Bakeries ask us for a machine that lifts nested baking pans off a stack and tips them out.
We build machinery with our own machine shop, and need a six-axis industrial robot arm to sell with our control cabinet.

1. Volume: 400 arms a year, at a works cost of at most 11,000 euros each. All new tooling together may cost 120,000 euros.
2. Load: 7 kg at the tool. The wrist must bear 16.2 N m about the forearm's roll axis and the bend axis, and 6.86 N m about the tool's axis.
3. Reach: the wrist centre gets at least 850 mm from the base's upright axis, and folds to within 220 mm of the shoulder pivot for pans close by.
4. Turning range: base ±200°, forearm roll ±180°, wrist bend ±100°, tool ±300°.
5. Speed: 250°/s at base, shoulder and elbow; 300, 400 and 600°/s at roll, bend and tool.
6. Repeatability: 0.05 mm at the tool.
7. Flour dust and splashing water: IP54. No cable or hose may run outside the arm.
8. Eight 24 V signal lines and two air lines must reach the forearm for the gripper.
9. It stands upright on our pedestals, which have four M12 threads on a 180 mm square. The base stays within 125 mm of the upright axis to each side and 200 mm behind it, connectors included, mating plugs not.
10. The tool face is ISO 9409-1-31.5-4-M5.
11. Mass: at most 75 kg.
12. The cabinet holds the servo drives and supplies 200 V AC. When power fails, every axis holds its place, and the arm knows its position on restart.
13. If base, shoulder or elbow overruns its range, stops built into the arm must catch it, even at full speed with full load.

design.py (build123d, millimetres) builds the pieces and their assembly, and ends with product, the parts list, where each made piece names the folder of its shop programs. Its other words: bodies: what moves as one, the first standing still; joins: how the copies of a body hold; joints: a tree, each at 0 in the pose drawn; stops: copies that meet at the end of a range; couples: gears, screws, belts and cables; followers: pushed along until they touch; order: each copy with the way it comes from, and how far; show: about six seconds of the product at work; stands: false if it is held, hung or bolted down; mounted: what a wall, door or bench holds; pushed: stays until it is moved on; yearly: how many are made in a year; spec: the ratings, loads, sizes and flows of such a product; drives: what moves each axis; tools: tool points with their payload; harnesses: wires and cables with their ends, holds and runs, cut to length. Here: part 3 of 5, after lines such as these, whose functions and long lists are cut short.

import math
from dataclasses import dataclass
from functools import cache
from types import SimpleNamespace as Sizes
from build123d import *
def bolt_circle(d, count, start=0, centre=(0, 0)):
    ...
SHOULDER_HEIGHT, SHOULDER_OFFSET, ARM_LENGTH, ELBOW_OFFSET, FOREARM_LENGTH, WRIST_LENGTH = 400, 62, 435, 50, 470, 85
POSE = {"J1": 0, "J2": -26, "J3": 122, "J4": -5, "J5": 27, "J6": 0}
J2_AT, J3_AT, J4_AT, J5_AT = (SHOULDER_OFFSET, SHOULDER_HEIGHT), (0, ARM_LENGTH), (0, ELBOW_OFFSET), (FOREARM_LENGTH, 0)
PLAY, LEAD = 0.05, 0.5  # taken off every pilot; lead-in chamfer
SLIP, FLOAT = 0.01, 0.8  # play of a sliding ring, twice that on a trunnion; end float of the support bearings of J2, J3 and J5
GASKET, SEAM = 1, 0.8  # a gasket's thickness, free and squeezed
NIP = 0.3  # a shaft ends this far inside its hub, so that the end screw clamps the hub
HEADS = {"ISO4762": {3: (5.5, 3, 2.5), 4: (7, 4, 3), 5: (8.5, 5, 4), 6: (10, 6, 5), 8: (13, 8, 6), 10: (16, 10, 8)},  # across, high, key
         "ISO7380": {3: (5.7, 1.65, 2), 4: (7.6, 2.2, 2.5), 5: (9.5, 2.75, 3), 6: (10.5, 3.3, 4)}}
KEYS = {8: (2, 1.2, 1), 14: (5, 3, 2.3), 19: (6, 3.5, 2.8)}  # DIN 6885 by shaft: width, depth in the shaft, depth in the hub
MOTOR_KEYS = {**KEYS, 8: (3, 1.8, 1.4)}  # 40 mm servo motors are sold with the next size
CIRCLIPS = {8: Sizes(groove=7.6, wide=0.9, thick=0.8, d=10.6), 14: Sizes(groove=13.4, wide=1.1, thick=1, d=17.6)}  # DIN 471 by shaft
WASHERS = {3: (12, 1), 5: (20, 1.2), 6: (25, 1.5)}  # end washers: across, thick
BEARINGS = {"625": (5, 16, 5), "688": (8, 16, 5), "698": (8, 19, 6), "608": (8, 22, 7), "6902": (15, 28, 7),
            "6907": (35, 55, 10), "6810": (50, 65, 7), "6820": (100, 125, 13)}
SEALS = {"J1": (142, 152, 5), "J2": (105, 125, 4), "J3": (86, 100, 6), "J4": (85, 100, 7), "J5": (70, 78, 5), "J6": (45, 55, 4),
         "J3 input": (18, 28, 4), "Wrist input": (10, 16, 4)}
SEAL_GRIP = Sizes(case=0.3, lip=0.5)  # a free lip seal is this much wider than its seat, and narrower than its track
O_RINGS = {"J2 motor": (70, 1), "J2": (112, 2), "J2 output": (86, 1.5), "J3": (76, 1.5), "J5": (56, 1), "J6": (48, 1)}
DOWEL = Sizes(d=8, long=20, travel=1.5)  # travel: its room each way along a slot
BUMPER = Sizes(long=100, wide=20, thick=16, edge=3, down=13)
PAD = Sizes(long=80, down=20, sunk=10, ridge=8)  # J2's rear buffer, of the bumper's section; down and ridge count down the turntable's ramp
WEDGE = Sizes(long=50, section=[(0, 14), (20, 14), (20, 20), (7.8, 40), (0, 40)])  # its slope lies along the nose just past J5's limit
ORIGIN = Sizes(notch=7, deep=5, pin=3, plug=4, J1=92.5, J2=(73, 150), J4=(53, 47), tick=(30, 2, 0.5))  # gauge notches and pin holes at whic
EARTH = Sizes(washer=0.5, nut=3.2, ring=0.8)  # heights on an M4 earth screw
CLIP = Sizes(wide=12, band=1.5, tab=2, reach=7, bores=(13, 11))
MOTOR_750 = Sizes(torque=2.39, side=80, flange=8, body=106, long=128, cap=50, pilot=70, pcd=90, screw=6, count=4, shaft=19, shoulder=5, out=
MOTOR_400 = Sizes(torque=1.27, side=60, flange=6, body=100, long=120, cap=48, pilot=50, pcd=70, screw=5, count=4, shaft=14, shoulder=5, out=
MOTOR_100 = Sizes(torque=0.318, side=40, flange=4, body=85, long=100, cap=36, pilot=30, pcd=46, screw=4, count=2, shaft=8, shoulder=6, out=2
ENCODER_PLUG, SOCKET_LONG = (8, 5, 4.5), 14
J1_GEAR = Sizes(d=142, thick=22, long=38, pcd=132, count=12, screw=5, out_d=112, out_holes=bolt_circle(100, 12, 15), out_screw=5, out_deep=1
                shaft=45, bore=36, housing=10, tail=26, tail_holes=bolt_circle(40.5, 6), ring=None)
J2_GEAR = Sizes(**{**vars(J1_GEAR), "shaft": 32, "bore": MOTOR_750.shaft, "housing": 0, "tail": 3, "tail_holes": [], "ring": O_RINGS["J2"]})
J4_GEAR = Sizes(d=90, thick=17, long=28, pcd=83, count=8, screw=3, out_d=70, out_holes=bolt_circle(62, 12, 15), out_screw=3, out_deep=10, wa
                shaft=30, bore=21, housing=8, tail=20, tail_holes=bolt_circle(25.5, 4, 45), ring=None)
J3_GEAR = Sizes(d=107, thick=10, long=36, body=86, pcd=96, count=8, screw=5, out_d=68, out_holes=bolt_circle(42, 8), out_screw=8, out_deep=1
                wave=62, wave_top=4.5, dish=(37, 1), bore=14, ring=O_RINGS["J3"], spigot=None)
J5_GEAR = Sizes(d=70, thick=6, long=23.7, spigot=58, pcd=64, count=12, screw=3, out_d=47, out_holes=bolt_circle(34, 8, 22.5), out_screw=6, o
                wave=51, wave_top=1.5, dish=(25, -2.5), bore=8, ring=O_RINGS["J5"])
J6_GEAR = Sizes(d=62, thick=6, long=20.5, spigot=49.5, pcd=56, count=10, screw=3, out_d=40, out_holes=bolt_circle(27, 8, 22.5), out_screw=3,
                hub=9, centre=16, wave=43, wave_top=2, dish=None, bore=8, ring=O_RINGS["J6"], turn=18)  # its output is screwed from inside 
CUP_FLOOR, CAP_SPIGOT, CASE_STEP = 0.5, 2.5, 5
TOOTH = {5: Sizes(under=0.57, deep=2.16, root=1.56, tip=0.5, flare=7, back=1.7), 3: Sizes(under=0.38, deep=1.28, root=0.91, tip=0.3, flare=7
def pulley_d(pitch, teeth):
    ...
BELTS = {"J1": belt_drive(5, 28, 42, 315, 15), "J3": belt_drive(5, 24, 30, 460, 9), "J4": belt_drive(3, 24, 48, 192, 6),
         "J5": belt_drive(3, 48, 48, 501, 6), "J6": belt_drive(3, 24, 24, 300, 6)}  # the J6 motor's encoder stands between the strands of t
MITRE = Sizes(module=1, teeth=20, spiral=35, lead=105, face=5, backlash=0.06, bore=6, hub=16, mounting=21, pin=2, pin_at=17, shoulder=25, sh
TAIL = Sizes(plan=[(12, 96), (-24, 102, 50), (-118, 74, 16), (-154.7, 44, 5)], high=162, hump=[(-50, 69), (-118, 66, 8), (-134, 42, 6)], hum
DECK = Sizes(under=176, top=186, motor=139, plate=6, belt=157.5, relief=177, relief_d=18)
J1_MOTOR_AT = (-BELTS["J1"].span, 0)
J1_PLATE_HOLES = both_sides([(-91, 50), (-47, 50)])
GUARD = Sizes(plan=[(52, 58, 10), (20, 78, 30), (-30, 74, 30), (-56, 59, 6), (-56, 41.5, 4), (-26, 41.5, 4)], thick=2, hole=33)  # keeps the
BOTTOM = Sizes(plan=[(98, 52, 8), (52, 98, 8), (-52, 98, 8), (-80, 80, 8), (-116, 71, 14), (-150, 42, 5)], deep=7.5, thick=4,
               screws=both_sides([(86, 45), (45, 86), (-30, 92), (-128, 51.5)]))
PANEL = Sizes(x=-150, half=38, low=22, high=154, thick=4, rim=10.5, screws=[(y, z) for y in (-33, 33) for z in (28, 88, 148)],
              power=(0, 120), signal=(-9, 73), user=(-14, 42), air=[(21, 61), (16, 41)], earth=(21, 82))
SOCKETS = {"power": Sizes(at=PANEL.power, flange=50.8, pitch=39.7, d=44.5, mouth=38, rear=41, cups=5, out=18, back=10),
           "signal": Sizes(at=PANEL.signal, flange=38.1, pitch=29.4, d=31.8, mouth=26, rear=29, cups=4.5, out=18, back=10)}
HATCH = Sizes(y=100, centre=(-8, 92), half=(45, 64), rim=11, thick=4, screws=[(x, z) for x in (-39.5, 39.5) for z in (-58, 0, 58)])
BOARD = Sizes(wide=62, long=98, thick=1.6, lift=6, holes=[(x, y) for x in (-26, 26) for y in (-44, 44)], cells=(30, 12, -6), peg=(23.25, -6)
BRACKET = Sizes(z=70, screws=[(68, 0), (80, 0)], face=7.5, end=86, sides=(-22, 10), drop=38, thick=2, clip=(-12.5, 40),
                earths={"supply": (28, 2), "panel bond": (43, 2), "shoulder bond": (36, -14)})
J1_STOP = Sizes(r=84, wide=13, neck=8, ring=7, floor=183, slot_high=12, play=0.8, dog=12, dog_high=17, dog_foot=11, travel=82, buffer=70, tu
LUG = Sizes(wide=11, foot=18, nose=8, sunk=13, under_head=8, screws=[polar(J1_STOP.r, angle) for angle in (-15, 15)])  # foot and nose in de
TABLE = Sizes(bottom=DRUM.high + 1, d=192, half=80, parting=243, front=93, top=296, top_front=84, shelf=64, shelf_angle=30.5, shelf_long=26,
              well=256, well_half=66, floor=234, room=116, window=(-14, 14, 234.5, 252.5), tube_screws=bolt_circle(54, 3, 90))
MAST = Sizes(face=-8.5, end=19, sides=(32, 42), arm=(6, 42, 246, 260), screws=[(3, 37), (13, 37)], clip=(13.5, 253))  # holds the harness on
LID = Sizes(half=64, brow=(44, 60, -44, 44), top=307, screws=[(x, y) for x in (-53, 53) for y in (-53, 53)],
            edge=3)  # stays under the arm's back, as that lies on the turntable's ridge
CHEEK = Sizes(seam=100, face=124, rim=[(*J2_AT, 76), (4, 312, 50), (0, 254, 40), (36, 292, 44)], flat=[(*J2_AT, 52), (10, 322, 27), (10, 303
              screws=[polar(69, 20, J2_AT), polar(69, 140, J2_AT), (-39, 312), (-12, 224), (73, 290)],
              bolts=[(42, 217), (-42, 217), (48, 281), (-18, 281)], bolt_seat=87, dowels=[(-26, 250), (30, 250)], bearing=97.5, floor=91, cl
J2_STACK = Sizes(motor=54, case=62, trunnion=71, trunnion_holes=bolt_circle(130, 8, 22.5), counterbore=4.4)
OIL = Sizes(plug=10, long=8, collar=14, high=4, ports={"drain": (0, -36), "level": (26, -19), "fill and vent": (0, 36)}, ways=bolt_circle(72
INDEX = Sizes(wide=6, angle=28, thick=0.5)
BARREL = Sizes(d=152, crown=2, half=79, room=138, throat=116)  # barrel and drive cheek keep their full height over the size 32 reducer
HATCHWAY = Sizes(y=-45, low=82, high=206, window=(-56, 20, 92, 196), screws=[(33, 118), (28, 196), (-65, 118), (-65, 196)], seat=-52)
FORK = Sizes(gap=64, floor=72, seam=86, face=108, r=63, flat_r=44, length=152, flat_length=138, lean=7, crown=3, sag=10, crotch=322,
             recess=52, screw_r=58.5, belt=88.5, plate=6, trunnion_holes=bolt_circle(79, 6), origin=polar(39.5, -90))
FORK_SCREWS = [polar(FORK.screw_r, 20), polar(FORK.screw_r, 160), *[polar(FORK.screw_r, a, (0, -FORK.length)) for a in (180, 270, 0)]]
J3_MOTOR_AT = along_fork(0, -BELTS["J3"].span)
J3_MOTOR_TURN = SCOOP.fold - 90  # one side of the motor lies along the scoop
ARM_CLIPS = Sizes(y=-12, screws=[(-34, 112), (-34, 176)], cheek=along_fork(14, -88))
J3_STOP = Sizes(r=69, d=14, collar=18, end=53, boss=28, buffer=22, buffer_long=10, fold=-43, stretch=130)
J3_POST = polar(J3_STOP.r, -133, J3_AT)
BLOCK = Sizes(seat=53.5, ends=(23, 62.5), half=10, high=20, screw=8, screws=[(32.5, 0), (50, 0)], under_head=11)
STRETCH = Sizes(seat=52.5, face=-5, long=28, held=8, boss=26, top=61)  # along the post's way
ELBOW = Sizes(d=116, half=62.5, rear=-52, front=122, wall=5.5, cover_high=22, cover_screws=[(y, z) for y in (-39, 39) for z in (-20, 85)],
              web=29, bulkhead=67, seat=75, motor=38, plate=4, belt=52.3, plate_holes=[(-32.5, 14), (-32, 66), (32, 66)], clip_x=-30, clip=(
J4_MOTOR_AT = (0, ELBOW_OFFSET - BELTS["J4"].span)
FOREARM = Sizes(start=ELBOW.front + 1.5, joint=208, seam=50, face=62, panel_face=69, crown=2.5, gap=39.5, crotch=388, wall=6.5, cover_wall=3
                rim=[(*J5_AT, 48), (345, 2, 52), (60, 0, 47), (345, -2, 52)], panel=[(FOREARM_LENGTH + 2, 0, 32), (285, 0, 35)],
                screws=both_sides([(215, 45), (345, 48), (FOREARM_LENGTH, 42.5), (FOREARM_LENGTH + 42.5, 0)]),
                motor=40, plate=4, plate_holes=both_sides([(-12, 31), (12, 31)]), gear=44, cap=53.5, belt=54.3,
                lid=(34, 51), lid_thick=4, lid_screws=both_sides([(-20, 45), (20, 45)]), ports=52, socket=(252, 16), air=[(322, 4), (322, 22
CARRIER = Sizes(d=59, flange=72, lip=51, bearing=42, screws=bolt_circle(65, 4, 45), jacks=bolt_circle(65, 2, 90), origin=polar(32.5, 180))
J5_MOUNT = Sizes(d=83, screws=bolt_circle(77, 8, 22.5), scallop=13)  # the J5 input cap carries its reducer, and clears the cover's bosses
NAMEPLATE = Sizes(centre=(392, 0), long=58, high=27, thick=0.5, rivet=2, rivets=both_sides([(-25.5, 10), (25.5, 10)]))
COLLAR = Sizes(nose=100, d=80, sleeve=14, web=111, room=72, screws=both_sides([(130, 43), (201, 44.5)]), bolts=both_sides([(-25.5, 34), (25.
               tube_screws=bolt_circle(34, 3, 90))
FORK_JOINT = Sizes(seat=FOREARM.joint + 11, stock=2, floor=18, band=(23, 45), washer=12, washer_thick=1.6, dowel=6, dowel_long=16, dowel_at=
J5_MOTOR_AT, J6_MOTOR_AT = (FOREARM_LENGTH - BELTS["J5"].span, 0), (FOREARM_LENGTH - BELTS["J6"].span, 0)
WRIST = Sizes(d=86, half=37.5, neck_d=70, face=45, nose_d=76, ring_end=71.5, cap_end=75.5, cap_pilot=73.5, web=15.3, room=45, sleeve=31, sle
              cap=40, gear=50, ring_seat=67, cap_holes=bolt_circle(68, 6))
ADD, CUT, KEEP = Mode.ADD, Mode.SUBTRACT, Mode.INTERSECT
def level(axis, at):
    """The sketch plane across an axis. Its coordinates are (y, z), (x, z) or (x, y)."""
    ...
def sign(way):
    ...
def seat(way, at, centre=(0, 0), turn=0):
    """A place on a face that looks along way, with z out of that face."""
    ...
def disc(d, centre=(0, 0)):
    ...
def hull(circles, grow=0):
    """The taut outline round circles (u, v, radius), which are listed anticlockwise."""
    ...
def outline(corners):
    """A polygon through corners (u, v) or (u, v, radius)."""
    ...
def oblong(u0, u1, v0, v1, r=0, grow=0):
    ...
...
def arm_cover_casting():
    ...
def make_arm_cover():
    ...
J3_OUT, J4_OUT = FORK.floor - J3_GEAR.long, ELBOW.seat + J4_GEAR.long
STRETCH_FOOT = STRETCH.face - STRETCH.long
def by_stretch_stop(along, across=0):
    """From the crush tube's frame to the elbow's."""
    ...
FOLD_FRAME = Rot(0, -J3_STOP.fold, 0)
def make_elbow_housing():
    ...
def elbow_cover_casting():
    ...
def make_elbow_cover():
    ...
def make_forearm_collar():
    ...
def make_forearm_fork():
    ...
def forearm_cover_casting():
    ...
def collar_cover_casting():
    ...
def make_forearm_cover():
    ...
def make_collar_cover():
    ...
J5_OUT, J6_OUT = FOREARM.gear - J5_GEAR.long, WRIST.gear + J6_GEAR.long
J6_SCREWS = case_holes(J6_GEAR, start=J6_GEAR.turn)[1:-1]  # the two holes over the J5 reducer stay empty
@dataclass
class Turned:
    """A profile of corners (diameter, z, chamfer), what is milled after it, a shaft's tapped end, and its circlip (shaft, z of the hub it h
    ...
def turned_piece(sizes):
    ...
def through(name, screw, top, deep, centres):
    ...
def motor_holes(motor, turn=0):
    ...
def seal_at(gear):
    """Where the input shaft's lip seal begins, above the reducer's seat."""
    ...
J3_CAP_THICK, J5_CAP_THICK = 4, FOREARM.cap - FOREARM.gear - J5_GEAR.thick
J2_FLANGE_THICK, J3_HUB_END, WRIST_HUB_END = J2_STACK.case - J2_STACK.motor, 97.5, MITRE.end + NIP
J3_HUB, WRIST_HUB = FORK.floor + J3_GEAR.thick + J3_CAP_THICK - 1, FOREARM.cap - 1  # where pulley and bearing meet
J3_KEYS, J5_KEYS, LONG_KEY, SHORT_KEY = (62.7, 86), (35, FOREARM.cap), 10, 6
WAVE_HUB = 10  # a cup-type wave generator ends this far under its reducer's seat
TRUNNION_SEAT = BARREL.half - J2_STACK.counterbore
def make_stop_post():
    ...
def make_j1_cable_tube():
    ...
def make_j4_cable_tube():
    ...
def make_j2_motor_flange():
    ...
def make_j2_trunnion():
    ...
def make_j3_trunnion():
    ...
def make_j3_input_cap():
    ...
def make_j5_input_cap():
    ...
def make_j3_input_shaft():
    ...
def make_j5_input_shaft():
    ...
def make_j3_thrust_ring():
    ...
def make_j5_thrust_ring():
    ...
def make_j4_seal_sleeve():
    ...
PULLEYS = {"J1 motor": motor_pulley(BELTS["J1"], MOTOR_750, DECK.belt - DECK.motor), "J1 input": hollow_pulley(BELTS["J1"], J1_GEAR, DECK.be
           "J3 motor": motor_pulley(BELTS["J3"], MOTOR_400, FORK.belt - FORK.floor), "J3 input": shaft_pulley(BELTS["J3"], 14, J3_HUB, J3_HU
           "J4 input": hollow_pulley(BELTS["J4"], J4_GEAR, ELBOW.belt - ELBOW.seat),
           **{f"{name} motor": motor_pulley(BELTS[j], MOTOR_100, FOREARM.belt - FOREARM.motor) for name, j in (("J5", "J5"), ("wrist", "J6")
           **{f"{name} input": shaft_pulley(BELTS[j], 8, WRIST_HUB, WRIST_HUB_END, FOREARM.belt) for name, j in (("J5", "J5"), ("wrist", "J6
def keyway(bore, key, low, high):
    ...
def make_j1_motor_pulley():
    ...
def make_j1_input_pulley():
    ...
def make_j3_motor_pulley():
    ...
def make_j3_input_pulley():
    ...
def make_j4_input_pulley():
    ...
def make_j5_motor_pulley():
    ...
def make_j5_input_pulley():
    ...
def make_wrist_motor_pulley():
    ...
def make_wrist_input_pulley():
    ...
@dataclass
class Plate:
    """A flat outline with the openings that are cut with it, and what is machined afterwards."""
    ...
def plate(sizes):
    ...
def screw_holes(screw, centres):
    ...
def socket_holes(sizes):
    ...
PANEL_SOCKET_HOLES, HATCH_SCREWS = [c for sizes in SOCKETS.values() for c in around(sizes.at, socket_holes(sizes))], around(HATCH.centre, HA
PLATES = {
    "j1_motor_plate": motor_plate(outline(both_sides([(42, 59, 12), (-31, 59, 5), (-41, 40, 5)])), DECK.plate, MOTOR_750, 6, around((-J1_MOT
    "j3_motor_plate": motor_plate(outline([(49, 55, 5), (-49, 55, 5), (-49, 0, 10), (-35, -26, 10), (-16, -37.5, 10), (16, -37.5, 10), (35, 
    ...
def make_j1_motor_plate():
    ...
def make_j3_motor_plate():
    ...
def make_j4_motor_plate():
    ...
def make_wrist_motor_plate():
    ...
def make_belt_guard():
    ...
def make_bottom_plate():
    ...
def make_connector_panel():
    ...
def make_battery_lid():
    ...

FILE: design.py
def make_fork_lid():
    return plate(PLATES["fork_lid"])


def make_nameplate():
    return plate(PLATES["nameplate"])


def make_stop_block():
    return plate(PLATES["stop_block"])


def make_stop_dog():
    return plate(PLATES["stop_dog"])


def make_stop_lug():
    return plate(PLATES["stop_lug"])


def crush_tube_section():
    outer, inner = (oblong(*[-J1_STOP.tube / 2, J1_STOP.tube / 2] * 2, J1_STOP.corner, -inset) for inset in (0, J1_STOP.wall))
    return (outer - inner).face()


def make_stretch_buffer():
    with BuildPart() as buffer:
        prism(crush_tube_section(), "X", 0, STRETCH.long)
    return buffer.part


def make_dog_buffer():
    with BuildPart() as buffer:
        revolve(Plane.XZ * Pos(J1_STOP.r, 0) * crush_tube_section(), Axis.Z, J1_STOP.buffer)
    return buffer.part


def rubber_bar(long):
    with BuildPart() as bar:
        prism(oblong(-BUMPER.wide / 2, BUMPER.wide / 2, 0, BUMPER.thick, BUMPER.edge), "X", -long / 2, long / 2)
    return bar.part


def make_shoulder_bumper():
    return rubber_bar(BUMPER.long)


def make_stop_pad():
    return rubber_bar(PAD.long)


def make_wrist_bumper():
    with BuildPart() as bumper:
        prism(outline(WEDGE.section), "Y", -WEDGE.long / 2, WEDGE.long / 2)
    return bumper.part


def make_bottom_gasket():
    return plate(PLATES["bottom_gasket"])


def make_fork_lid_gasket():
    return plate(PLATES["fork_lid_gasket"])


def make_panel_gasket():
    return plate(PLATES["panel_gasket"])


def make_battery_lid_gasket():
    return plate(PLATES["battery_lid_gasket"])


CLINCH = Sizes(shank=5.4, sunk=0.9, d=7.9, high=2)
BRACKET_HOLES = [Holes("clinch nut", way, CLINCH.shank, face, BRACKET.thick + 1, centres) for way, face, centres in (("-X", BRACKET.face, [BRACKET.clip]), ("+Z", BRACKET.z, [*BRACKET.earths.values()]))]
MAST_HOLE = Holes("clinch nut", "-X", CLINCH.shank, MAST.face - BRACKET.thick, BRACKET.thick + 1, [MAST.clip])


def make_harness_bracket():
    x, z, t = BRACKET.face, BRACKET.z, BRACKET.thick
    with BuildPart() as bracket:
        prism(outline([(BRACKET.end, z), (x, z, 2 * t), (x, z - BRACKET.drop), (x + t, z - BRACKET.drop), (x + t, z - t, t), (BRACKET.end, z - t)]), "Y", *BRACKET.sides)
        machine([through("screws", 4, z, t, BRACKET.screws), *BRACKET_HOLES])
    return bracket.part


def make_clip_bracket():
    x, z, t, top = MAST.face, TABLE.floor, BRACKET.thick, MAST.arm[3]
    with BuildPart() as bracket:
        prism(outline([(MAST.end, z), (x - t, z, 2 * t), (x - t, top), (x, top), (x, z + t, t), (MAST.end, z + t)]), "Y", *MAST.sides)
        prism(oblong(*MAST.arm), "X", x - t, x)
        machine([through("screws", 4, z + t, t, MAST.screws), MAST_HOLE])
    return bracket.part


INDEX_R = BARREL.d / 2 + 0.15


def make_index_plate():
    with BuildPart() as strip:
        revolve(Plane.XZ * oblong(INDEX_R, INDEX_R + INDEX.thick, 0, INDEX.wide), Axis.Z, INDEX.angle)
    return strip.part

# ---------------------------------------------------------------- bought pieces


@cache
def make_screw(standard, d, long):
    across, high, key = HEADS[standard][d]
    crown = [(across, high, d / 10)] if standard == "ISO4762" else [(across, 0.15 * high), (0.85 * across, 0.55 * high), (0.55 * across, high)]
    with BuildPart() as screw:
        turned([(0, -long), (d, -long, 0.12 * d), (d, 0), (across, 0), *crown, (0, high)])
        prism(outline(bolt_circle(key / math.cos(math.pi / 6), 6)), "Z", 0.45 * high, high, CUT)
    return screw.part


def round_piece(profile):
    return turned_piece(Turned(profile))


@cache
def make_bearing_ring(size, outer):
    bore, d, wide = BEARINGS[size]
    race = bore + 0.32 * (d - bore)
    shield = d - 0.3 * (d - bore)
    track = lambda gap: [(race + gap, 0.75 * wide), (race + gap - 0.16 * (d - bore), wide / 2), (race + gap, 0.25 * wide)]
    return round_piece([(race + 0.1, 0.3), (shield, 0.3), (shield, 0), (d, 0, 0.2), (d, wide, 0.2), (shield, wide), (shield, wide - 0.3), (race + 0.1, wide - 0.3), *track(0.1)] if outer
                       else [(bore, 0, 0.2), (bore, wide, 0.2), (race, wide), *track(0), (race, 0)])


def make_lip_seal(axis):
    bore, d, wide = SEALS[axis]
    lip, case = bore - SEAL_GRIP.lip, d + SEAL_GRIP.case
    return round_piece([(case, 0), (case, wide), (bore + 2, wide), (lip, wide - 1.5), (lip, wide - 2.5), (bore + 1.5, wide - 3), (min(bore + 3.5, d - 3.5), wide - 1.2), (d - 2.5, wide - 1.2), (d - 2.5, 0)])


def make_o_ring(axis):
    bore, cord = O_RINGS[axis]
    with BuildPart() as ring:
        Torus((bore + cord) / 2, cord / 2)
    return ring.part


def o_ring_groove(ring, face, inward):
    bore, cord = ring
    turned(tube(bore - 0.4 * cord, bore + 2.4 * cord, face, face + inward * 0.76 * cord), CUT)


@cache
def make_end_washer(screw):
    return round_piece(tube(screw + 0.3, WASHERS[screw][0], 0, WASHERS[screw][1]))


def make_key(shaft, long, keys=KEYS):
    """Drawn where it lies on its shaft, from z = 0."""
    wide, deep, _ = keys[shaft]
    with BuildPart() as key:
        prism(slot((0, wide / 2), (0, long - wide / 2), wide), "X", shaft / 2 - deep, shaft / 2 - deep + wide)
    return key.part


@cache
def make_dowel(d=DOWEL.d, long=DOWEL.long):
    """Its m6 oversize is drawn."""
    return round_piece([(0, 0), (d + 0.012, 0, LEAD), (d + 0.012, long, LEAD), (0, long)])


@cache
def make_rivet():
    """A round-head grooved pin, drawn over its ridges."""
    d = NAMEPLATE.rivet + 0.05
    return round_piece([(0, -4), (d, -4, 0.3), (d, 0), (3.5, 0), (3.5, 0.3), (2.8, 0.9), (1.4, 1.3), (0, 1.3)])


@cache
def make_origin_plug():
    with BuildPart() as plug:
        turned([(0, -4), (ORIGIN.plug, -4, 0.48), (ORIGIN.plug, 0), (0, 0)])
        prism(outline(bolt_circle(2 / math.cos(math.pi / 6), 6)), "Z", -1.6, 0, CUT)
    return plug.part


def make_gear_shim():
    return round_piece(tube(8.05, 14, 0, MITRE.shim))


def make_gear_pin():
    d, end = MITRE.pin + 0.04, MITRE.hub / 2 - 1
    return round_piece([(1.2, -end), (d, -end, 0.2), (d, end, 0.2), (1.2, end)])


def make_fork_washer():
    return round_piece(tube(6.4, FORK_JOINT.washer, 0, FORK_JOINT.washer_thick))


@cache
def make_oil_plug():
    with BuildPart() as plug:
        turned([(0, -OIL.long), (OIL.plug, -OIL.long, LEAD), (OIL.plug, 0), (OIL.collar, 0), (OIL.collar, OIL.high, LEAD), (0, OIL.high)])
        prism(outline(bolt_circle(5 / math.cos(math.pi / 6), 6)), "Z", -1, OIL.high, CUT)
    return plug.part


def make_stop_buffer():
    return round_piece(tube(J3_STOP.d - 0.4, J3_STOP.buffer, 0, J3_STOP.buffer_long))


def make_circlip(shaft):
    """It lies under z = 0. Its lugs are left off."""
    ring = CIRCLIPS[shaft]
    with BuildPart() as circlip:
        turned(tube(ring.groove, ring.d, -ring.thick, 0))
        prism(oblong(-ring.d, 0, -0.6, 0.6), "Z", -ring.thick, 0, CUT)
    return circlip.part


def make_clinch_nut():
    return round_piece([(4, -CLINCH.sunk), (CLINCH.shank, -CLINCH.sunk), (CLINCH.shank, 0), (CLINCH.d, 0), (CLINCH.d, CLINCH.high), (4, CLINCH.high)])


STANDOFF_LONG = HATCH.thick + BOARD.lift


def make_standoff():
    """Blind, so that no hole passes the lid's gasket."""
    return round_piece([(0, 0), (4.2, 0), (4.2, STANDOFF_LONG), (3, STANDOFF_LONG), (3, STANDOFF_LONG - 5), (0, STANDOFF_LONG - 5)])


def make_earth_washer():
    return round_piece(tube(4.3, 8, 0, EARTH.washer))


def make_earth_nut():
    return plate(Plate(outline(bolt_circle(8.08, 6)), EARTH.nut, [disc(4)]))


def motor_sockets(motor):
    """The mouths of the power and the encoder socket, which open toward the shaft, and their plugs."""
    return [(Vector(motor.side / 2 + 1 + plug[1] / 2, side * (plug[0] / 2 + 2), SOCKET_LONG - motor.body), plug) for side, plug in ((1, motor.plug), (-1, ENCODER_PLUG))]


def rotor_profile(motor, gap):
    neck, drum = motor.shaft + 3 + gap, motor.side / 2 + gap
    return [(0, 8 - motor.body - gap), (neck, 8 - motor.body - gap), (neck, 26 - motor.body - gap), (drum, 26 - motor.body - gap), (drum, gap - 14), (neck, gap - 14), (neck, motor.shoulder)]


def make_motor(motor):
    """The case of a servo motor, with its brake and its encoder cap."""
    half = motor.side / 2
    with BuildPart() as case:
        prism(oblong(-half, half, -half, half, motor.side / 10), "Z", -motor.body, 0)
        turned([(0, -motor.long), (motor.cap, -motor.long, 2), (motor.cap, -motor.flange), (motor.pilot - PLAY, -1), (motor.pilot - PLAY, 2.5, 0.3), (0, 2.5)])
        for u, v in bolt_circle(motor.pcd, 4, 45):
            prism(slot((u, v), (2 * u, 2 * v), HEADS["ISO4762"][motor.screw][0] + 2), "Z", -motor.body, -motor.flange, CUT)
        machine([through("screws", motor.screw, 0, motor.flange, motor_holes(motor))])
        turned([*rotor_profile(motor, 0.1), (0, motor.shoulder)], CUT)
        for (x, y, z), (wide, high, deep) in motor_sockets(motor):
            mouth = lambda grow: oblong(x - high / 2, x + high / 2, y - wide / 2, y + wide / 2, 0, grow)
            prism(mouth(1.2), "Z", z - SOCKET_LONG, z)
            prism(mouth(0.1), "Z", z - deep, z, CUT)
    return case.part


def make_rotor(motor):
    with BuildPart() as rotor:
        turned([*rotor_profile(motor, 0), (motor.shaft, motor.shoulder), (motor.shaft, motor.out, LEAD), (0, motor.out)])
        add(Pos(0, 0, motor.shoulder + 2) * make_key(motor.shaft, motor.out - motor.shoulder - 4, MOTOR_KEYS))
        machine([tapped("end screw", "+Z", motor.end_screw, motor.out, 3 * motor.end_screw, [(0, 0)])])
    return rotor.part


def make_hat_case(gear):
    """The outer ring of the crossed-roller bearing, with the hat-shaped flexspline and the input bearing's housing."""
    cup, top = gear.wave + 0.1, gear.long - 8
    housing = [(gear.shaft + 0.1, 0), (gear.shaft + 0.1, -gear.housing), (gear.out_d, -gear.housing, LEAD), (gear.out_d, 0)] if gear.housing else []
    with BuildPart() as case:
        turned([(cup, 0), *housing, (gear.d - PLAY, 0, LEAD), (gear.d - PLAY, gear.thick, LEAD), *roller_track(gear.out_d + 0.1, gear.thick, 2.9), (cup + 0.9, 2.9), (cup + 0.9, top), (cup, top)])
        machine([through("screws", gear.screw, gear.thick, gear.thick, case_holes(gear))])
        if gear.ring:
            o_ring_groove(gear.ring, 0, 1)
    return case.part


def roller_track(d, start, end, middle=10):
    way = math.copysign(3, end - start)
    return [(d, start), (d, middle - way), (d + 6, middle), (d, middle + way), (d, end)]


def make_hat_output(gear):
    """The circular spline on the inner ring of the crossed-roller bearing. That of J2 is open, so that its oil reaches the plugs in the cheek."""
    spline, hub = gear.wave + 1.1, gear.shaft + 0.1
    face = [(hub, gear.long), (hub, gear.long - 6), (spline, gear.long - 6)] if gear.housing else [(spline, gear.long)]
    with BuildPart() as output:
        turned([(spline, 3), *roller_track(gear.out_d - PLAY, 3, gear.long - LEAD), (gear.out_d - 1, gear.long), *face])
        machine([tapped("output", "+Z", gear.out_screw, gear.long, gear.out_deep, gear.out_holes)])
        if gear.ring:
            o_ring_groove(O_RINGS["J2 output"], gear.long, -1)
    return output.part


def make_hat_input(gear):
    """The wave generator, on a hollow shaft or a keyed hub."""
    shaft, top = gear.shaft - PLAY, gear.long - 9
    end = [(shaft, top), (shaft, gear.long - 1), (gear.bore, gear.long - 1)] if gear.housing else [(shaft, top), (shaft, J2_HUB_END), (gear.bore, J2_HUB_END)]
    with BuildPart() as wave:
        turned([(gear.bore, -gear.tail), (shaft, -gear.tail, 0.3), (shaft, top - 11), (gear.wave, top - 11), (gear.wave, top), *end])
        if gear.housing:
            machine([tapped("pulley", "-Z", 3, -gear.tail, 8, gear.tail_holes)])
        else:
            keyway(gear.bore, KEYS[gear.bore], -gear.tail, top)
            machine([Holes("oil ways", "+Z", 8, top, 11, OIL.ways)])  # the gaps between the balls of its bearing
    return wave.part


J2_HUB_END = MOTOR_750.out + NIP - J2_FLANGE_THICK


def make_cup_case(gear):
    """The circular spline, with the outer ring of the crossed-roller bearing."""
    end, step, ledge = 2 - gear.long, -3 if gear.wave < gear.out_d else gear.hub - gear.long - 0.1, CASE_STEP - gear.long if gear.spigot else 0
    pilot = (gear.spigot or gear.body) - PLAY
    with BuildPart() as case:
        turned([(pilot, end, LEAD), (pilot, ledge), (gear.d - PLAY, ledge, 0.2), (gear.d - PLAY, gear.thick, 0.3), (gear.wave + 1.1, gear.thick), (gear.wave + 1.1, step),
                *roller_track(gear.out_d + 0.1, step, end, end + gear.hub / 2 - 1)])
        machine([through("screws", gear.screw, gear.thick, gear.thick - ledge, case_holes(gear))])
        o_ring_groove(gear.ring, gear.thick, -1)
    return case.part


def make_cup_output(gear):
    """The flexspline cup on the inner ring of the crossed-roller bearing."""
    face, back, top = -gear.long, gear.hub - gear.long, gear.wave_top + 1
    with BuildPart() as output:
        turned([(gear.centre + SLIP, face), (gear.out_d - 1, face), *roller_track(gear.out_d - PLAY, face + LEAD, back, face + gear.hub / 2 + 1), (gear.wave + 1, back), (gear.wave + 1, top),
                (gear.wave + 0.1, top), (gear.wave + 0.1, back + CUP_FLOOR), (gear.centre + SLIP, back + CUP_FLOOR)])
        machine([tapped("output", "-Z", gear.out_screw, face, gear.out_deep, gear.out_holes) if gear.out_deep
                 else through("output", gear.out_screw, back + CUP_FLOOR, gear.hub + CUP_FLOOR, gear.out_holes)])
    return output.part


def make_cup_input(gear):
    """The wave generator is dished round the input seal. That of J6 has a longer hub instead, which is clamped on its shaft."""
    d, end = gear.dish or (11, gear.thick)
    with BuildPart() as wave:
        turned([(gear.bore, -WAVE_HUB), (gear.bore + 3, -WAVE_HUB), (gear.bore + 3, -9), (d + 7, -9), (d + 7, -4), (gear.wave, -4), (gear.wave, gear.wave_top), (d, gear.wave_top), (d, end), (gear.bore, end)])
        keyway(gear.bore, KEYS[gear.bore], -WAVE_HUB, gear.thick)
    return wave.part


def make_belt(axis):
    """The motor's pulley is at the origin, the other along x. Its teeth are left off."""
    belt = BELTS[axis]
    wheels = [(0, 0, pulley_d(belt.pitch, belt.small) / 2), (belt.span, 0, pulley_d(belt.pitch, belt.large) / 2)]
    with BuildPart() as band:
        prism(hull(wheels, TOOTH[belt.pitch].back), "Z", 0, belt.wide)
        prism(hull(wheels), "Z", 0, belt.wide, CUT)
    return band.part


def clip_eye(bore):
    return -bore / 2 - CLIP.reach, bore / 2 + CLIP.tab


@cache
def make_clip(bore):
    """A nylon P-clip: its screw is at the origin, and the harness runs along y."""
    with BuildPart() as clip:
        prism(disc(bore + 2 * CLIP.band, clip_eye(bore)), "Y", -CLIP.wide / 2, CLIP.wide / 2)
        prism(oblong(clip_eye(bore)[0], 5, -CLIP.wide / 2, CLIP.wide / 2), "Z", 0, CLIP.tab)
        prism(disc(bore, clip_eye(bore)), "Y", -CLIP.wide, CLIP.wide, CUT)
        machine([through("screw", 4, CLIP.tab, CLIP.tab, [(0, 0)])])
    return clip.part


def make_panel_socket(name):
    sizes = SOCKETS[name]
    half = sizes.flange / 2
    with BuildPart() as socket:
        prism(oblong(-half, half, -half, half, 4), "Z", 0, 3)
        turned([(0, -sizes.back), (sizes.rear, -sizes.back, 1), (sizes.rear, 1), (sizes.d, 1), (sizes.d, sizes.out, LEAD), (sizes.mouth, sizes.out), (sizes.mouth, 6), (0, 6)])
        machine([through("screws", 3, 3, 3, socket_holes(sizes))])
    return socket.part


def screw_in_fitting(thread, across, d, high, bore, floor):
    with BuildPart() as fitting:
        turned([(0, -10), (thread, -10, LEAD), (thread, 1), (d, 1), (d, high, LEAD), (0, high)])
        prism(outline(bolt_circle(across / math.cos(math.pi / 6), 6)), "Z", 0, 3.5)
        prism(disc(bore), "Z", floor, high, CUT)
    return fitting.part


@cache
def make_gripper_socket():
    """It has a header on its back, so that the harness unplugs."""
    with BuildPart() as socket:
        add(screw_in_fitting(16, 18, 14, 10, 11, 4))
        prism(oblong(-5.7, 5.7, -2.2, 2.2), "Z", -10, -7, CUT)
    return socket.part


@cache
def make_air_union():
    return screw_in_fitting(10, 12, 9, 9, 4, -10)


# ---------------------------------------------------------------- gaskets and board


def gasket(casting, way, rim, screw, centres):
    """The rim of a cover, laid flat."""
    plane = level(way[1], rim)
    face = max((f for f in machined(casting, []).faces() if f.is_planar and abs(plane.to_local_coords(f.center()).Z) < 1e-3), key=lambda f: f.area)
    return Plate(plane.to_local_coords(face), GASKET, screw_holes(screw, centres))


GASKETS = {
    "turntable_gasket": lambda: gasket(turntable_lid_casting(), "+Z", TABLE.well + SEAM, 4, LID.screws),
    "cheek_gasket": lambda: gasket(shoulder_cover_casting(1), "+Y", CHEEK.seam + SEAM, 4, CHEEK.screws),
    "waist_gasket": lambda: gasket(waist_cover_casting(), "-Y", HATCHWAY.y - SEAM, 4, HATCHWAY.screws),
    "arm_gasket": lambda: gasket(arm_cover_casting(), "+Y", FORK.seam + SEAM, 4, FORK_SCREWS),
    "elbow_gasket": lambda: gasket(elbow_cover_casting(), "-X", ELBOW.rear - SEAM, 4, ELBOW.cover_screws),
    "collar_gasket": lambda: gasket(collar_cover_casting(), "+Y", FOREARM.seam + SEAM, 3, COLLAR.screws),
    "forearm_gasket": lambda: gasket(forearm_cover_casting(), "+Y", FOREARM.seam + SEAM, 3, FOREARM.screws),
}


def make_turntable_gasket():
    return plate(GASKETS["turntable_gasket"]())


def make_cheek_gasket():
    return plate(GASKETS["cheek_gasket"]())


def make_waist_gasket():
    return plate(GASKETS["waist_gasket"]())


def make_arm_gasket():
    return plate(GASKETS["arm_gasket"]())


def make_elbow_gasket():
    return plate(GASKETS["elbow_gasket"]())


def make_collar_gasket():
    return plate(GASKETS["collar_gasket"]())


def make_forearm_gasket():
    return plate(GASKETS["forearm_gasket"]())


def make_battery_board():
    pegs = [disc(2.6, (side * BOARD.peg[0], y + side * BOARD.peg[1])) for y in BOARD.cells for side in (1, -1)]
    return plate(Plate(oblong(-BOARD.wide / 2, BOARD.wide / 2, -BOARD.long / 2, BOARD.long / 2), BOARD.thick, [*pegs, *[disc(3.2, c) for c in BOARD.holes]]))


# ---------------------------------------------------------------- places

BASE = Location()
SHOULDER = Rot(0, 0, POSE["J1"])
ARM = SHOULDER * Pos(SHOULDER_OFFSET, 0, SHOULDER_HEIGHT) * Rot(0, POSE["J2"], 0)
CHEEKS = ARM * Pos(0, 0, ARM_LENGTH) * Rot(0, FORK.lean, 0)
JOINT = ARM * Pos(0, 0, ARM_LENGTH) * Rot(0, POSE["J3"] - 90, 0)
FORE = JOINT * Pos(0, 0, ELBOW_OFFSET) * Rot(POSE["J4"], 0, 0)
HAND = FORE * Pos(FOREARM_LENGTH, 0, 0) * Rot(0, POSE["J5"], 0)
FLANGE = HAND * Rot(POSE["J6"], 0, 0)

MOTOR_AT = {"J1": seat("+Z", DECK.motor, J1_MOTOR_AT, -90), "J2": ARM * seat("+Y", J2_STACK.motor, turn=180), "J3": ARM * seat("+Y", FORK.floor, J3_MOTOR_AT, 90 + J3_MOTOR_TURN),
            "J4": JOINT * seat("+X", ELBOW.motor, J4_MOTOR_AT, -90), "J5": FORE * seat("+Y", FOREARM.motor, J5_MOTOR_AT, 180), "J6": FORE * seat("-Y", -FOREARM.motor, J6_MOTOR_AT, 180)}
GEAR_AT = {"J1": seat("+Z", DECK.top), "J2": ARM * seat("+Y", J2_STACK.case, turn=180), "J3": CHEEKS * seat("+Y", FORK.floor), "J4": JOINT * seat("+X", ELBOW.seat, J4_AT),
           "J5": FORE * seat("+Y", FOREARM.gear, J5_AT), "J6": HAND * seat("-X", WRIST.gear)}
MOTORS = dict(zip(POSE, (MOTOR_750, MOTOR_750, MOTOR_400, MOTOR_100, MOTOR_100, MOTOR_100)))
GEARS = dict(zip(POSE, (J1_GEAR, J2_GEAR, J3_GEAR, J4_GEAR, J5_GEAR, J6_GEAR)))
J2_LINE = SHOULDER * seat("-Y", 0, J2_AT)
J3_LINE, J5_LINE, J6_LINE = CHEEKS * seat("+Y", 0), FORE * seat("+Y", 0, J5_AT), HAND * seat("+X", 0)
SLEEVE_LINE, CARRIER_LINE = HAND * seat("-Y", 0), FORE * seat("-Y", 0, J5_AT)
CROSS_LINE = SLEEVE_LINE * Rot(0, 0, 180 / MITRE.teeth)
PANEL_IN = PANEL.x - SEAM
PANEL_OUT, HATCH_OUT = PANEL_IN - PANEL.thick, HATCH.y + SEAM + HATCH.thick
BOARD_Y, LID_OUT = HATCH.y + SEAM - BOARD.lift, FOREARM.crotch + SEAM + FOREARM.lid_thick
BOTTOM_OUT = BOTTOM.deep - SEAM - BOTTOM.thick
EARTH_POINTS = {"panel": seat("+X", PANEL_IN, PANEL.earth), **{name: seat("-Z", BRACKET.z - BRACKET.thick, c) for name, c in BRACKET.earths.items()},
                "shoulder": SHOULDER * seat("-Y", -CHEEK.floor, CHEEK.earth)}
ARM_SIDES, FORE_SIDES = (CHEEKS, CHEEKS * Rot(0, 0, 180)), (FORE, FORE * Rot(180, 0, 0))


def up(z):
    return Pos(0, 0, z)


def laid(way, face):
    """Where a gasket lies on a face that looks along way."""
    return level(way[1], face + sign(way) * SEAM / 2).location * up(-GASKET / 2)


def in_groove(axis, face, inward):
    return GEAR_AT[axis] * up(face + inward * 0.38 * O_RINGS[axis][1])


CLIPS = {  # body, bore, place
    "base": ("base", CLIP.bores[1], seat("-X", BRACKET.face, BRACKET.clip, 180)),
    "turntable": ("shoulder", CLIP.bores[0], SHOULDER * seat("+X", MAST.face, MAST.clip)),
    "cheek": ("shoulder", CLIP.bores[0], SHOULDER * seat("-Y", -CHEEK.floor, CHEEK.clip, -CHEEK.clip_lean)),
    "low": ("arm", CLIP.bores[0], ARM * seat("-Y", ARM_CLIPS.y, ARM_CLIPS.screws[0], 180)),
    "high": ("arm", CLIP.bores[0], ARM * seat("-Y", ARM_CLIPS.y, ARM_CLIPS.screws[1], 180)),
    "fork": ("arm", CLIP.bores[1], ARM * seat("-Y", -FORK.floor, ARM_CLIPS.cheek, -FORK.lean)),
    "elbow": ("elbow", CLIP.bores[1], JOINT * seat("-X", ELBOW.clip_x, ELBOW.clip, 180)),
    "forearm": ("forearm", CLIP.bores[1], FORE * seat("-Y", FOREARM.clip_y, FOREARM.clip, -90)),
}


def screws(standard, d, long, body, frame, way, at, centres=((0, 0),)):
    name = f"{'Cap' if standard == 'ISO4762' else 'Button'} screw M{d}x{long}"
    return Sizes(name=name, size=(standard, d, long), body=body, places=[frame * seat(way, at, c) for c in centres])


def caps(*sizes):
    return screws("ISO4762", *sizes)


def buttons(*sizes):
    return screws("ISO7380", *sizes)


LINKS = ["base", "shoulder", "arm", "elbow", "forearm", "wrist", "flange"]
MOTOR_LINK = dict(zip(POSE, ("base", "arm", "arm", "elbow", "forearm", "forearm")))
GEAR_LINK = {**MOTOR_LINK, "J6": "wrist"}
SHAFT_ENDS = {  # body: end screw, and the place of its washer
    **{f"{j} rotor": (MOTORS[j].end_screw, MOTOR_AT[j] * up(MOTORS[j].out + NIP)) for j in POSE},
    "J3 input": (5, J3_LINE * up(J3_HUB_END)), "J5 input": (3, J5_LINE * up(WRIST_HUB_END)), "J6 cross shaft": (3, CROSS_LINE * up(WRIST_HUB_END)), "J6 input": (3, J6_LINE * up(WRIST_HUB_END)),
    "arm": (6, ARM * seat("+Y", FORK.seam, J3_POST)),
}
# Cap screws are class 12.9 and button screws 10.9, zinc-nickel plated. All but the earth screws are set with thread locker, which also seals the through holes.
SCREWS = {
    **{f"{j} motor": caps(m.screw, {6: 14, 5: 12, 4: 8}[m.screw], MOTOR_LINK[j], MOTOR_AT[j], "-Z", -m.flange, motor_holes(m)) for j, m in MOTORS.items()},
    **{f"{body} end": buttons(d, {6: 12, 5: 10, 3: 8}[d], body, place, "+Z", WASHERS[d][1]) for body, (d, place) in SHAFT_ENDS.items()},
    "J1 case": caps(5, 30, "base", GEAR_AT["J1"], "+Z", J1_GEAR.thick, case_holes(J1_GEAR)),
    "J1 pulley": caps(3, 10, "J1 input", GEAR_AT["J1"], "-Z", PULLEYS["J1 input"].free, J1_GEAR.tail_holes),
    "J1 plate": caps(6, 16, "base", BASE, "-Z", DECK.motor, J1_PLATE_HOLES[::3]),
    "belt guard": caps(6, 16, "base", BASE, "-Z", DECK.motor - GUARD.thick, J1_PLATE_HOLES[1:3]),
    "bracket": caps(4, 10, "base", BASE, "-Z", BRACKET.z - BRACKET.thick, BRACKET.screws),
    "bottom plate": buttons(4, 10, "base", BASE, "-Z", BOTTOM_OUT, BOTTOM.screws),
    "panel": buttons(4, 10, "base", BASE, "-X", PANEL_OUT, PANEL.screws),
    "sockets": buttons(3, 6, "base", BASE, "-X", PANEL_OUT - 3, PANEL_SOCKET_HOLES),
    "earth": caps(4, 14, "base", BASE, "-X", PANEL_OUT, [PANEL.earth]),
    **{f"{name} earth": caps(4, 6, "base" if name in BRACKET.earths else name, EARTH_POINTS[name], "+Z", EARTH.washer) for name in (*BRACKET.earths, "shoulder")},
    "battery lid": buttons(4, 10, "base", BASE, "+Y", HATCH_OUT, HATCH_SCREWS),
    "board": buttons(3, 5, "base", BASE, "-Y", BOARD_Y - BOARD.thick, around(HATCH.centre, BOARD.holes)),
    "J1 index": caps(8, 8, "base", BASE, "+Z", TAIL.plug_seat, [TAIL.plug]),
    "J1 output": caps(5, 20, "shoulder", SHOULDER, "+Z", TABLE.floor, J1_GEAR.out_holes),
    "stop lug": caps(4, 16, "shoulder", SHOULDER, "-Z", LUG_FLOOR - LUG.under_head, LUG.screws),
    "clip bracket": caps(4, 8, "shoulder", SHOULDER, "+Z", TABLE.floor + BRACKET.thick, MAST.screws),
    "J1 tube": buttons(3, 8, "shoulder", SHOULDER, "+Z", TABLE.floor + 2, TABLE.tube_screws),
    "turntable lid": caps(4, 12, "shoulder", SHOULDER, "+Z", TABLE.well + 5, LID.screws),
    **{f"cheek {way}": caps(8, 20, "shoulder", SHOULDER, way, sign(way) * CHEEK.bolt_seat, CHEEK.bolts) for way in ("+Y", "-Y")},
    **{f"cheek cover {way}": caps(4, 12, "shoulder", SHOULDER, way, sign(way) * (CHEEK.seam + 6.5), CHEEK.screws) for way in ("+Y", "-Y")},
    "J2 output": caps(5, 20, "shoulder", SHOULDER, "+Y", J2_OUT + 10, around(J2_AT, J2_GEAR.out_holes)),
    "J2 case": caps(5, 40, "arm", GEAR_AT["J2"], "+Z", J2_GEAR.thick, case_holes(J2_GEAR)),
    "J2 trunnion": caps(4, 12, "arm", ARM, "-Y", -TRUNNION_SEAT, J2_STACK.trunnion_holes),
    "waist cover": caps(4, 16, "arm", ARM, "-Y", HATCHWAY.seat, HATCHWAY.screws),
    "J3 case": caps(5, 22, "arm", GEAR_AT["J3"], "+Z", J3_GEAR.thick + J3_CAP_THICK, case_holes(J3_GEAR)),
    "J3 plate": caps(5, 14, "arm", ARM, "+Y", FORK.floor + FORK.plate, J3_PLATE_SCREWS),
    "J3 trunnion": caps(4, 12, "arm", ARM, "-Y", -FORK.floor - 5, around(J3_AT, FORK.trunnion_holes)),
    **{f"arm cover {k}": caps(4, 12, "arm", side, "+Y", FORK.seam + 5.5, FORK_SCREWS) for k, side in enumerate(ARM_SIDES, 1)},
    "J3 output": caps(8, 18, "elbow", JOINT, "-Y", ELBOW.web, J3_GEAR.out_holes),
    "J4 case": caps(3, 25, "elbow", GEAR_AT["J4"], "+Z", J4_GEAR.thick, case_holes(J4_GEAR)),
    "J4 pulley": caps(3, 10, "J4 input", GEAR_AT["J4"], "-Z", PULLEYS["J4 input"].free, J4_GEAR.tail_holes),
    "J4 plate": caps(4, 12, "elbow", JOINT, "-X", ELBOW.motor, ELBOW.plate_holes),
    "elbow cover": caps(4, 12, "elbow", JOINT, "-X", ELBOW.rear - 5, ELBOW.cover_screws),
    "fold stop": caps(BLOCK.screw, 20, "elbow", JOINT * FOLD_FRAME, "+X", BLOCK.seat + BLOCK.under_head, BLOCK.screws),
    "grease plug": caps(5, 6, "elbow", JOINT, "+Z", ELBOW.plug_seat, [ELBOW.plug]),
    "J4 output": caps(3, 16, "forearm", FORE, "+X", COLLAR.web, J4_GEAR.out_holes),
    "J4 tube": caps(3, 10, "forearm", FORE, "+X", COLLAR.web + 3, COLLAR.tube_screws),
    "fork": caps(6, 25, "forearm", FORE, "+X", FORK_JOINT.seat + FORK_JOINT.washer_thick, COLLAR.bolts),
    "fork lid": buttons(3, 10, "forearm", FORE, "+X", LID_OUT, FOREARM.lid_screws),
    **{f"{j} plate": caps(4, 10, "forearm", MOTOR_AT[j], "+Z", FOREARM.plate, FOREARM.plate_holes) for j in ("J5", "J6")},
    "J5 case": caps(3, 30, "forearm", J5_LINE, "-Z", J5_OUT + CASE_STEP, case_holes(J5_GEAR)),
    "J5 mount": buttons(3, 10, "forearm", J5_LINE, "+Z", FOREARM.cap, J5_MOUNT.screws),
    "carrier": caps(3, 10, "forearm", CARRIER_LINE, "+Z", FOREARM.cap, CARRIER.screws),
    **{f"collar cover {k}": caps(3, 10, "forearm", side, "+Y", FOREARM.seat, COLLAR.screws) for k, side in enumerate(FORE_SIDES, 1)},
    **{f"forearm cover {k}": caps(3, 10, "forearm", side, "+Y", FOREARM.seat, FOREARM.screws) for k, side in enumerate(FORE_SIDES, 1)},
    "J5 output": buttons(J5_GEAR.out_screw, 12, "wrist", HAND, "-Y", WRIST.web, J5_GEAR.out_holes),
    "sleeve": caps(3, 10, "wrist", SLEEVE_LINE, "+Z", WRIST.sleeve + 4, WRIST.sleeve_holes),
    "J6 case": caps(3, 35, "wrist", J6_LINE, "+Z", WRIST.ring_seat, J6_SCREWS),
    "nose cap": buttons(3, 8, "wrist", J6_LINE, "+Z", WRIST.cap_end - 2, WRIST.cap_holes),
    "J6 output": caps(3, 14, "flange", FLANGE, "-X", J6_OUT - J6_GEAR.hub - CUP_FLOOR, J6_GEAR.out_holes),
    **{f"{name} clip": caps(4, 8, body, place, "+Z", CLIP.tab) for name, (body, _, place) in CLIPS.items()},
}


def screw_copies(*size):
    return [place * make_screw(*size) for group in SCREWS.values() if group.size == size for place in group.places]


if __name__ == "__main__":
    assembly = Compound(children=[
        BASE * make_base(),  # Base-1
        up(BOTTOM_OUT) * make_bottom_plate(),  # Bottom plate-1
        laid("-Z", BOTTOM.deep) * make_bottom_gasket(),  # Bottom gasket-1
        BASE * make_harness_bracket(),  # Harness bracket-1
        *[place * make_clinch_nut() for place in (seat("+X", BRACKET.face + BRACKET.thick, BRACKET.clip), *[seat("+Z", BRACKET.z, c) for c in BRACKET.earths.values()])],  # Clinch nut
        seat("+X", PANEL_OUT) * make_connector_panel(),  # Connector panel-1
        laid("-X", PANEL.x) * make_panel_gasket(),  # Panel gasket-1
        seat("-X", PANEL_OUT, PANEL.power) * make_panel_socket("power"),  # Power socket-1
        seat("-X", PANEL_OUT, PANEL.signal) * make_panel_socket("signal"),  # Signal socket-1

        seat("-X", PANEL_OUT, PANEL.user) * make_gripper_socket(),  # Gripper socket-1
        *[seat("-X", PANEL_OUT, c) * make_air_union() for c in PANEL.air],  # Air union
        *[place * make_earth_washer() for place in EARTH_POINTS.values()],  # Earth washer
        *[EARTH_POINTS["panel"] * up(EARTH.washer + z) * make_earth_nut() for z in (0, EARTH.nut + EARTH.ring)],  # Earth nut
        seat("-Y", HATCH_OUT) * make_battery_lid(),  # Battery lid-1
        laid("+Y", HATCH.y) * make_battery_lid_gasket(),  # Battery lid gasket-1
        *[seat("-Y", HATCH_OUT, c) * make_standoff() for c in around(HATCH.centre, BOARD.holes)],  # Standoff
        seat("-Y", BOARD_Y, HATCH.centre) * make_battery_board(),  # Battery board-1
        *[MOTOR_AT[j] * make_motor(MOTOR_750) for j in ("J1", "J2")],  # Motor 750 W
        *[MOTOR_AT[j] * make_rotor(MOTOR_750) for j in ("J1", "J2")],  # Rotor 750 W
        MOTOR_AT["J3"] * make_motor(MOTOR_400),  # Motor 400 W-1
        MOTOR_AT["J3"] * make_rotor(MOTOR_400),  # Rotor 400 W-1
        *[MOTOR_AT[j] * make_motor(MOTOR_100) for j in ("J4", "J5", "J6")],  # Motor 100 W
        *[MOTOR_AT[j] * make_rotor(MOTOR_100) for j in ("J4", "J5", "J6")],  # Rotor 100 W
        seat("+Z", DECK.motor, J1_MOTOR_AT) * make_j1_motor_plate(),  # J1 motor plate-1
        MOTOR_AT["J1"] * make_j1_motor_pulley(),  # J1 motor pulley-1
        seat("+Z", DECK.belt, J1_MOTOR_AT) * make_belt("J1"),  # J1 belt-1
        up(DECK.motor - GUARD.thick) * make_belt_guard(),  # Belt guard-1
        GEAR_AT["J1"] * make_j1_input_pulley(),  # J1 input pulley-1
        GEAR_AT["J1"] * make_hat_case(J1_GEAR),  # J1 reducer case-1
        GEAR_AT["J1"] * make_hat_input(J1_GEAR),  # J1 wave generator-1
        SHOULDER * up(DECK.top) * make_hat_output(J1_GEAR),  # J1 reducer output-1
        SHOULDER * up(TABLE.bottom + 1) * make_lip_seal("J1"),  # J1 lip seal-1
        SHOULDER * up(TABLE.floor) * make_j1_cable_tube(),  # J1 cable tube-1
        seat("+Z", J1_STOP.floor, turn=180) * make_stop_dog(),  # Stop dog-1
        *[seat(way, J1_STOP.floor + J1_STOP.tube / 2, turn=180 + DOG_REACH) * make_dog_buffer() for way in ("+Z", "-Z")],  # Dog buffer
        SHOULDER * seat("-Z", LUG_FLOOR) * make_stop_lug(),  # Stop lug-1
        SHOULDER * make_clip_bracket(),  # Clip bracket-1
        SHOULDER * seat("-X", MAST.face - BRACKET.thick, MAST.clip) * make_clinch_nut(),  # Clinch nut-5
        SHOULDER * make_turntable(),  # Turntable-1
        SHOULDER * make_turntable_lid(),  # Turntable lid-1
        SHOULDER * laid("+Z", TABLE.well) * make_turntable_gasket(),  # Turntable gasket-1
        SHOULDER * Pos(TABLE.shelf, 0, TABLE.top) * Rot(0, TABLE.shelf_angle, 0) * seat("+Z", 0, (BUMPER.down, 0), 90) * make_shoulder_bumper(),  # Shoulder bumper-1
        SHOULDER * RAMP_FRAME * seat("+Z", PAD_SEAT, (RAMP_TOP.X - PAD.down, 0), 90) * make_stop_pad(),  # Stop pad-1
        *[SHOULDER * seat(way, sign(way) * (TABLE.half - DOWEL.long / 2), c) * make_dowel() for way, centres in CHEEK_DOWELS.items() for c in centres],  # Dowel
        SHOULDER * make_drive_cheek(),  # Drive cheek-1
        SHOULDER * make_cable_cheek(),  # Cable cheek-1
        SHOULDER * make_drive_cheek_cover(),  # Drive cheek cover-1
        SHOULDER * make_cable_cheek_cover(),  # Cable cheek cover-1
        *[SHOULDER * laid(way, sign(way) * CHEEK.seam) * make_cheek_gasket() for way in ("+Y", "-Y")],  # Cheek gasket
        SHOULDER * seat("-Y", TABLE.half + INDEX.wide + 0.5, J2_AT, -INDEX.angle / 2) * Pos(-0.15, 0, 0) * make_index_plate(),  # Index plate-1
        ARM * seat("-Y", BARREL.half - 0.5, turn=-INDEX.angle / 2) * make_index_plate(),  # Index plate-2
        J2_LINE * up(TABLE.half) * make_lip_seal("J2"),  # J2 lip seal-1
        J2_LINE * up(CHEEK.bearing - 13) * make_bearing_ring("6820", True),  # Bearing 6820 outer ring-1
        J2_LINE * up(CHEEK.bearing - 13) * make_bearing_ring("6820", False),  # Bearing 6820 inner ring-1
        ARM * seat("-Y", 0) * make_j2_trunnion(),  # J2 trunnion-1
        MOTOR_AT["J2"] * make_j2_motor_flange(),  # J2 motor flange-1
        MOTOR_AT["J2"] * up(0.38) * make_o_ring("J2 motor"),  # J2 motor O-ring-1
        in_groove("J2", 0, 1) * make_o_ring("J2"),  # J2 O-ring-1
        GEAR_AT["J2"] * make_hat_case(J2_GEAR),  # J2 reducer case-1
        GEAR_AT["J2"] * make_hat_input(J2_GEAR),  # J2 wave generator-1
        SHOULDER * seat("+Y", J2_STACK.case, J2_AT) * make_hat_output(J2_GEAR),  # J2 reducer output-1
        SHOULDER * seat("+Y", J2_OUT - 0.38 * O_RINGS["J2 output"][1], J2_AT) * make_o_ring("J2 output"),  # J2 output O-ring-1
        *[SHOULDER * seat("+Y", J2_OUT + 10, c) * make_oil_plug() for c in OIL_PORTS],  # Oil plug
        ARM * make_upper_arm(),  # Upper arm-1
        ARM * make_waist_cover(),  # Waist cover-1
        ARM * laid("-Y", HATCHWAY.y) * make_waist_gasket(),  # Waist gasket-1
        *[side * make_arm_cover() for side in ARM_SIDES],  # Arm cover
        *[side * laid("+Y", FORK.seam) * make_arm_gasket() for side in ARM_SIDES],  # Arm gasket
        ARM * seat("+Y", FORK.floor, J3_MOTOR_AT, FORK.lean + 180) * make_j3_motor_plate(),  # J3 motor plate-1
        MOTOR_AT["J3"] * make_j3_motor_pulley(),  # J3 motor pulley-1
        ARM * seat("+Y", FORK.belt, J3_MOTOR_AT, FORK.lean - 90) * make_belt("J3"),  # J3 belt-1
        J3_LINE * make_j3_input_pulley(),  # J3 input pulley-1
        J3_LINE * make_j3_input_shaft(),  # J3 input shaft-1
        *[J3_LINE * up(z) * make_key(14, LONG_KEY) for z in J3_KEYS],  # Key 5x5
        GEAR_AT["J3"] * up(-WAVE_HUB) * make_circlip(14),  # Circlip 14-1
        J3_LINE * up(J3_OUT) * make_j3_thrust_ring(),  # J3 thrust ring-1
        J3_LINE * up(J3_HUB - 7) * make_bearing_ring("6902", True),  # Bearing 6902 outer ring-1
        J3_LINE * up(J3_HUB - 7) * make_bearing_ring("6902", False),  # Bearing 6902 inner ring-1
        J3_LINE * up(J3_OUT + 3) * make_bearing_ring("608", True),  # Bearing 608 outer ring-1
        J3_LINE * up(J3_OUT + 3) * make_bearing_ring("608", False),  # Bearing 608 inner ring-1
        GEAR_AT["J3"] * up(J3_GEAR.thick) * make_j3_input_cap(),  # J3 input cap-1
        GEAR_AT["J3"] * up(seal_at(J3_GEAR)) * make_lip_seal("J3 input"),  # J3 input lip seal-1
        in_groove("J3", J3_GEAR.thick, -1) * make_o_ring("J3"),  # J3 O-ring-1
        GEAR_AT["J3"] * make_cup_case(J3_GEAR),  # J3 reducer case-1
        GEAR_AT["J3"] * make_cup_input(J3_GEAR),  # J3 wave generator-1
        JOINT * seat("+Y", FORK.floor) * make_cup_output(J3_GEAR),  # J3 reducer output-1
        JOINT * seat("-Y", ELBOW.half) * make_lip_seal("J3"),  # J3 lip seal-1
        ARM * seat("-Y", 0, J3_AT) * make_j3_trunnion(),  # J3 trunnion-1
        *[place * make_origin_plug() for place in (ARM * seat("-Y", -FORK.floor - 5, *around(J3_AT, [FORK.origin])), CARRIER_LINE * seat("+Z", FOREARM.cap + 1, CARRIER.origin))],  # Origin plug
        JOINT * seat("-Y", -55) * make_bearing_ring("6810", True),  # Bearing 6810 outer ring-1
        JOINT * seat("-Y", -55) * make_bearing_ring("6810", False),  # Bearing 6810 inner ring-1
        ARM * seat("+Y", 0, J3_POST) * make_stop_post(),  # Stop post-1
        ARM * seat("+Y", J3_STOP.end, J3_POST) * make_stop_buffer(),  # Stop buffer-1
        JOINT * FOLD_FRAME * seat("+X", BLOCK.seat) * make_stop_block(),  # Stop block-1
        JOINT * seat("+Y", STRETCH.seat + J1_STOP.tube / 2, by_stretch_stop(STRETCH_FOOT), -90 - J3_STOP.stretch) * make_stretch_buffer(),  # Stretch buffer-1
        JOINT * make_elbow_housing(),  # Elbow housing-1
        JOINT * make_elbow_cover(),  # Elbow cover-1
        JOINT * laid("-X", ELBOW.rear) * make_elbow_gasket(),  # Elbow gasket-1
        JOINT * seat("+X", ELBOW.motor, J4_MOTOR_AT) * make_j4_motor_plate(),  # J4 motor plate-1
        *[MOTOR_AT[j] * make_wrist_motor_pulley() for j in ("J4", "J6")],  # Wrist motor pulley
        MOTOR_AT["J5"] * make_j5_motor_pulley(),  # J5 motor pulley-1
        JOINT * seat("+X", ELBOW.belt, J4_MOTOR_AT, 90) * make_belt("J4"),  # J4 belt-1
        GEAR_AT["J4"] * make_j4_input_pulley(),  # J4 input pulley-1
        GEAR_AT["J4"] * make_hat_case(J4_GEAR),  # J4 reducer case-1
        GEAR_AT["J4"] * make_hat_input(J4_GEAR),  # J4 wave generator-1
        FORE * seat("+X", ELBOW.seat) * make_hat_output(J4_GEAR),  # J4 reducer output-1
        JOINT * seat("+X", ELBOW.front - 8, J4_AT) * make_lip_seal("J4"),  # J4 lip seal-1
        FORE * seat("+X", COLLAR.web) * make_j4_cable_tube(),  # J4 cable tube-1
        FORE * make_forearm_collar(),  # Forearm collar-1
        FORE * seat("+X", FOREARM.start - COLLAR.sleeve) * make_j4_seal_sleeve(),  # J4 seal sleeve-1
        FORE * make_forearm_fork(),  # Forearm fork-1
        FORE * seat("+X", FOREARM.joint - FORK_JOINT.dowel_long / 2, FORK_JOINT.dowel_at) * make_dowel(FORK_JOINT.dowel, FORK_JOINT.dowel_long),  # Fork dowel-1
        *[FORE * seat("+X", FORK_JOINT.seat, c) * make_fork_washer() for c in COLLAR.bolts],  # Fork washer
        *[side * make_collar_cover() for side in FORE_SIDES],  # Collar cover
        *[side * laid("+Y", FOREARM.seam) * make_collar_gasket() for side in FORE_SIDES],  # Collar gasket
        *[side * make_forearm_cover() for side in FORE_SIDES],  # Forearm cover
        *[side * laid("+Y", FOREARM.seam) * make_forearm_gasket() for side in FORE_SIDES],  # Forearm gasket
        *[side * seat("+Y", FOREARM.panel_face, NAMEPLATE.centre) * make_nameplate() for side in FORE_SIDES],  # Nameplate
        *[side * seat("+Y", FOREARM.panel_face + NAMEPLATE.thick, c) * make_rivet() for side in FORE_SIDES for c in around(NAMEPLATE.centre, NAMEPLATE.rivets)],  # Nameplate rivet
        FORE * seat("+X", FOREARM.crotch + SEAM) * make_fork_lid(),  # Fork lid-1
        FORE * laid("+X", FOREARM.crotch) * make_fork_lid_gasket(),  # Fork lid gasket-1
        *[side * Pos(LID_OUT, 0, 0) * make_wrist_bumper() for side in FORE_SIDES],  # Wrist bumper
        FORE * seat("+Z", FOREARM.ports, FOREARM.socket) * make_gripper_socket(),  # Gripper socket-2
        *[FORE * seat("+Z", FOREARM.ports, c) * make_air_union() for c in FOREARM.air],  # Air union
        *[MOTOR_AT[j] * make_wrist_motor_plate() for j in ("J5", "J6")],  # Wrist motor plate
        FORE * seat("+Y", FOREARM.belt, J5_MOTOR_AT) * make_belt("J5"),  # J5 belt-1
        FORE * seat("-Y", -FOREARM.belt, J6_MOTOR_AT) * make_belt("J6"),  # J6 belt-1
        CROSS_LINE * make_wrist_input_pulley(),  # Wrist input pulley-1
        J5_LINE * make_j5_input_pulley(),  # J5 input pulley-1
        J5_LINE * make_j5_input_shaft(),  # J5 input shaft-1
        *[J5_LINE * up(z) * make_key(8, SHORT_KEY) for z in J5_KEYS],  # Key 2x2
        GEAR_AT["J5"] * up(-WAVE_HUB) * make_circlip(8),  # Circlip 8-1
        J5_LINE * up(J5_OUT) * make_j5_thrust_ring(),  # J5 thrust ring-1
        J5_LINE * up(WRIST_HUB - 5) * make_bearing_ring("688", True),  # Bearing 688 outer ring-1
        J5_LINE * up(WRIST_HUB - 5) * make_bearing_ring("688", False),  # Bearing 688 inner ring-1
        J5_LINE * up(J5_OUT + 3) * make_bearing_ring("625", True),  # Bearing 625 outer ring-1
        J5_LINE * up(J5_OUT + 3) * make_bearing_ring("625", False),  # Bearing 625 inner ring-1
        GEAR_AT["J5"] * up(J5_GEAR.thick) * make_j5_input_cap(),  # J5 input cap-1
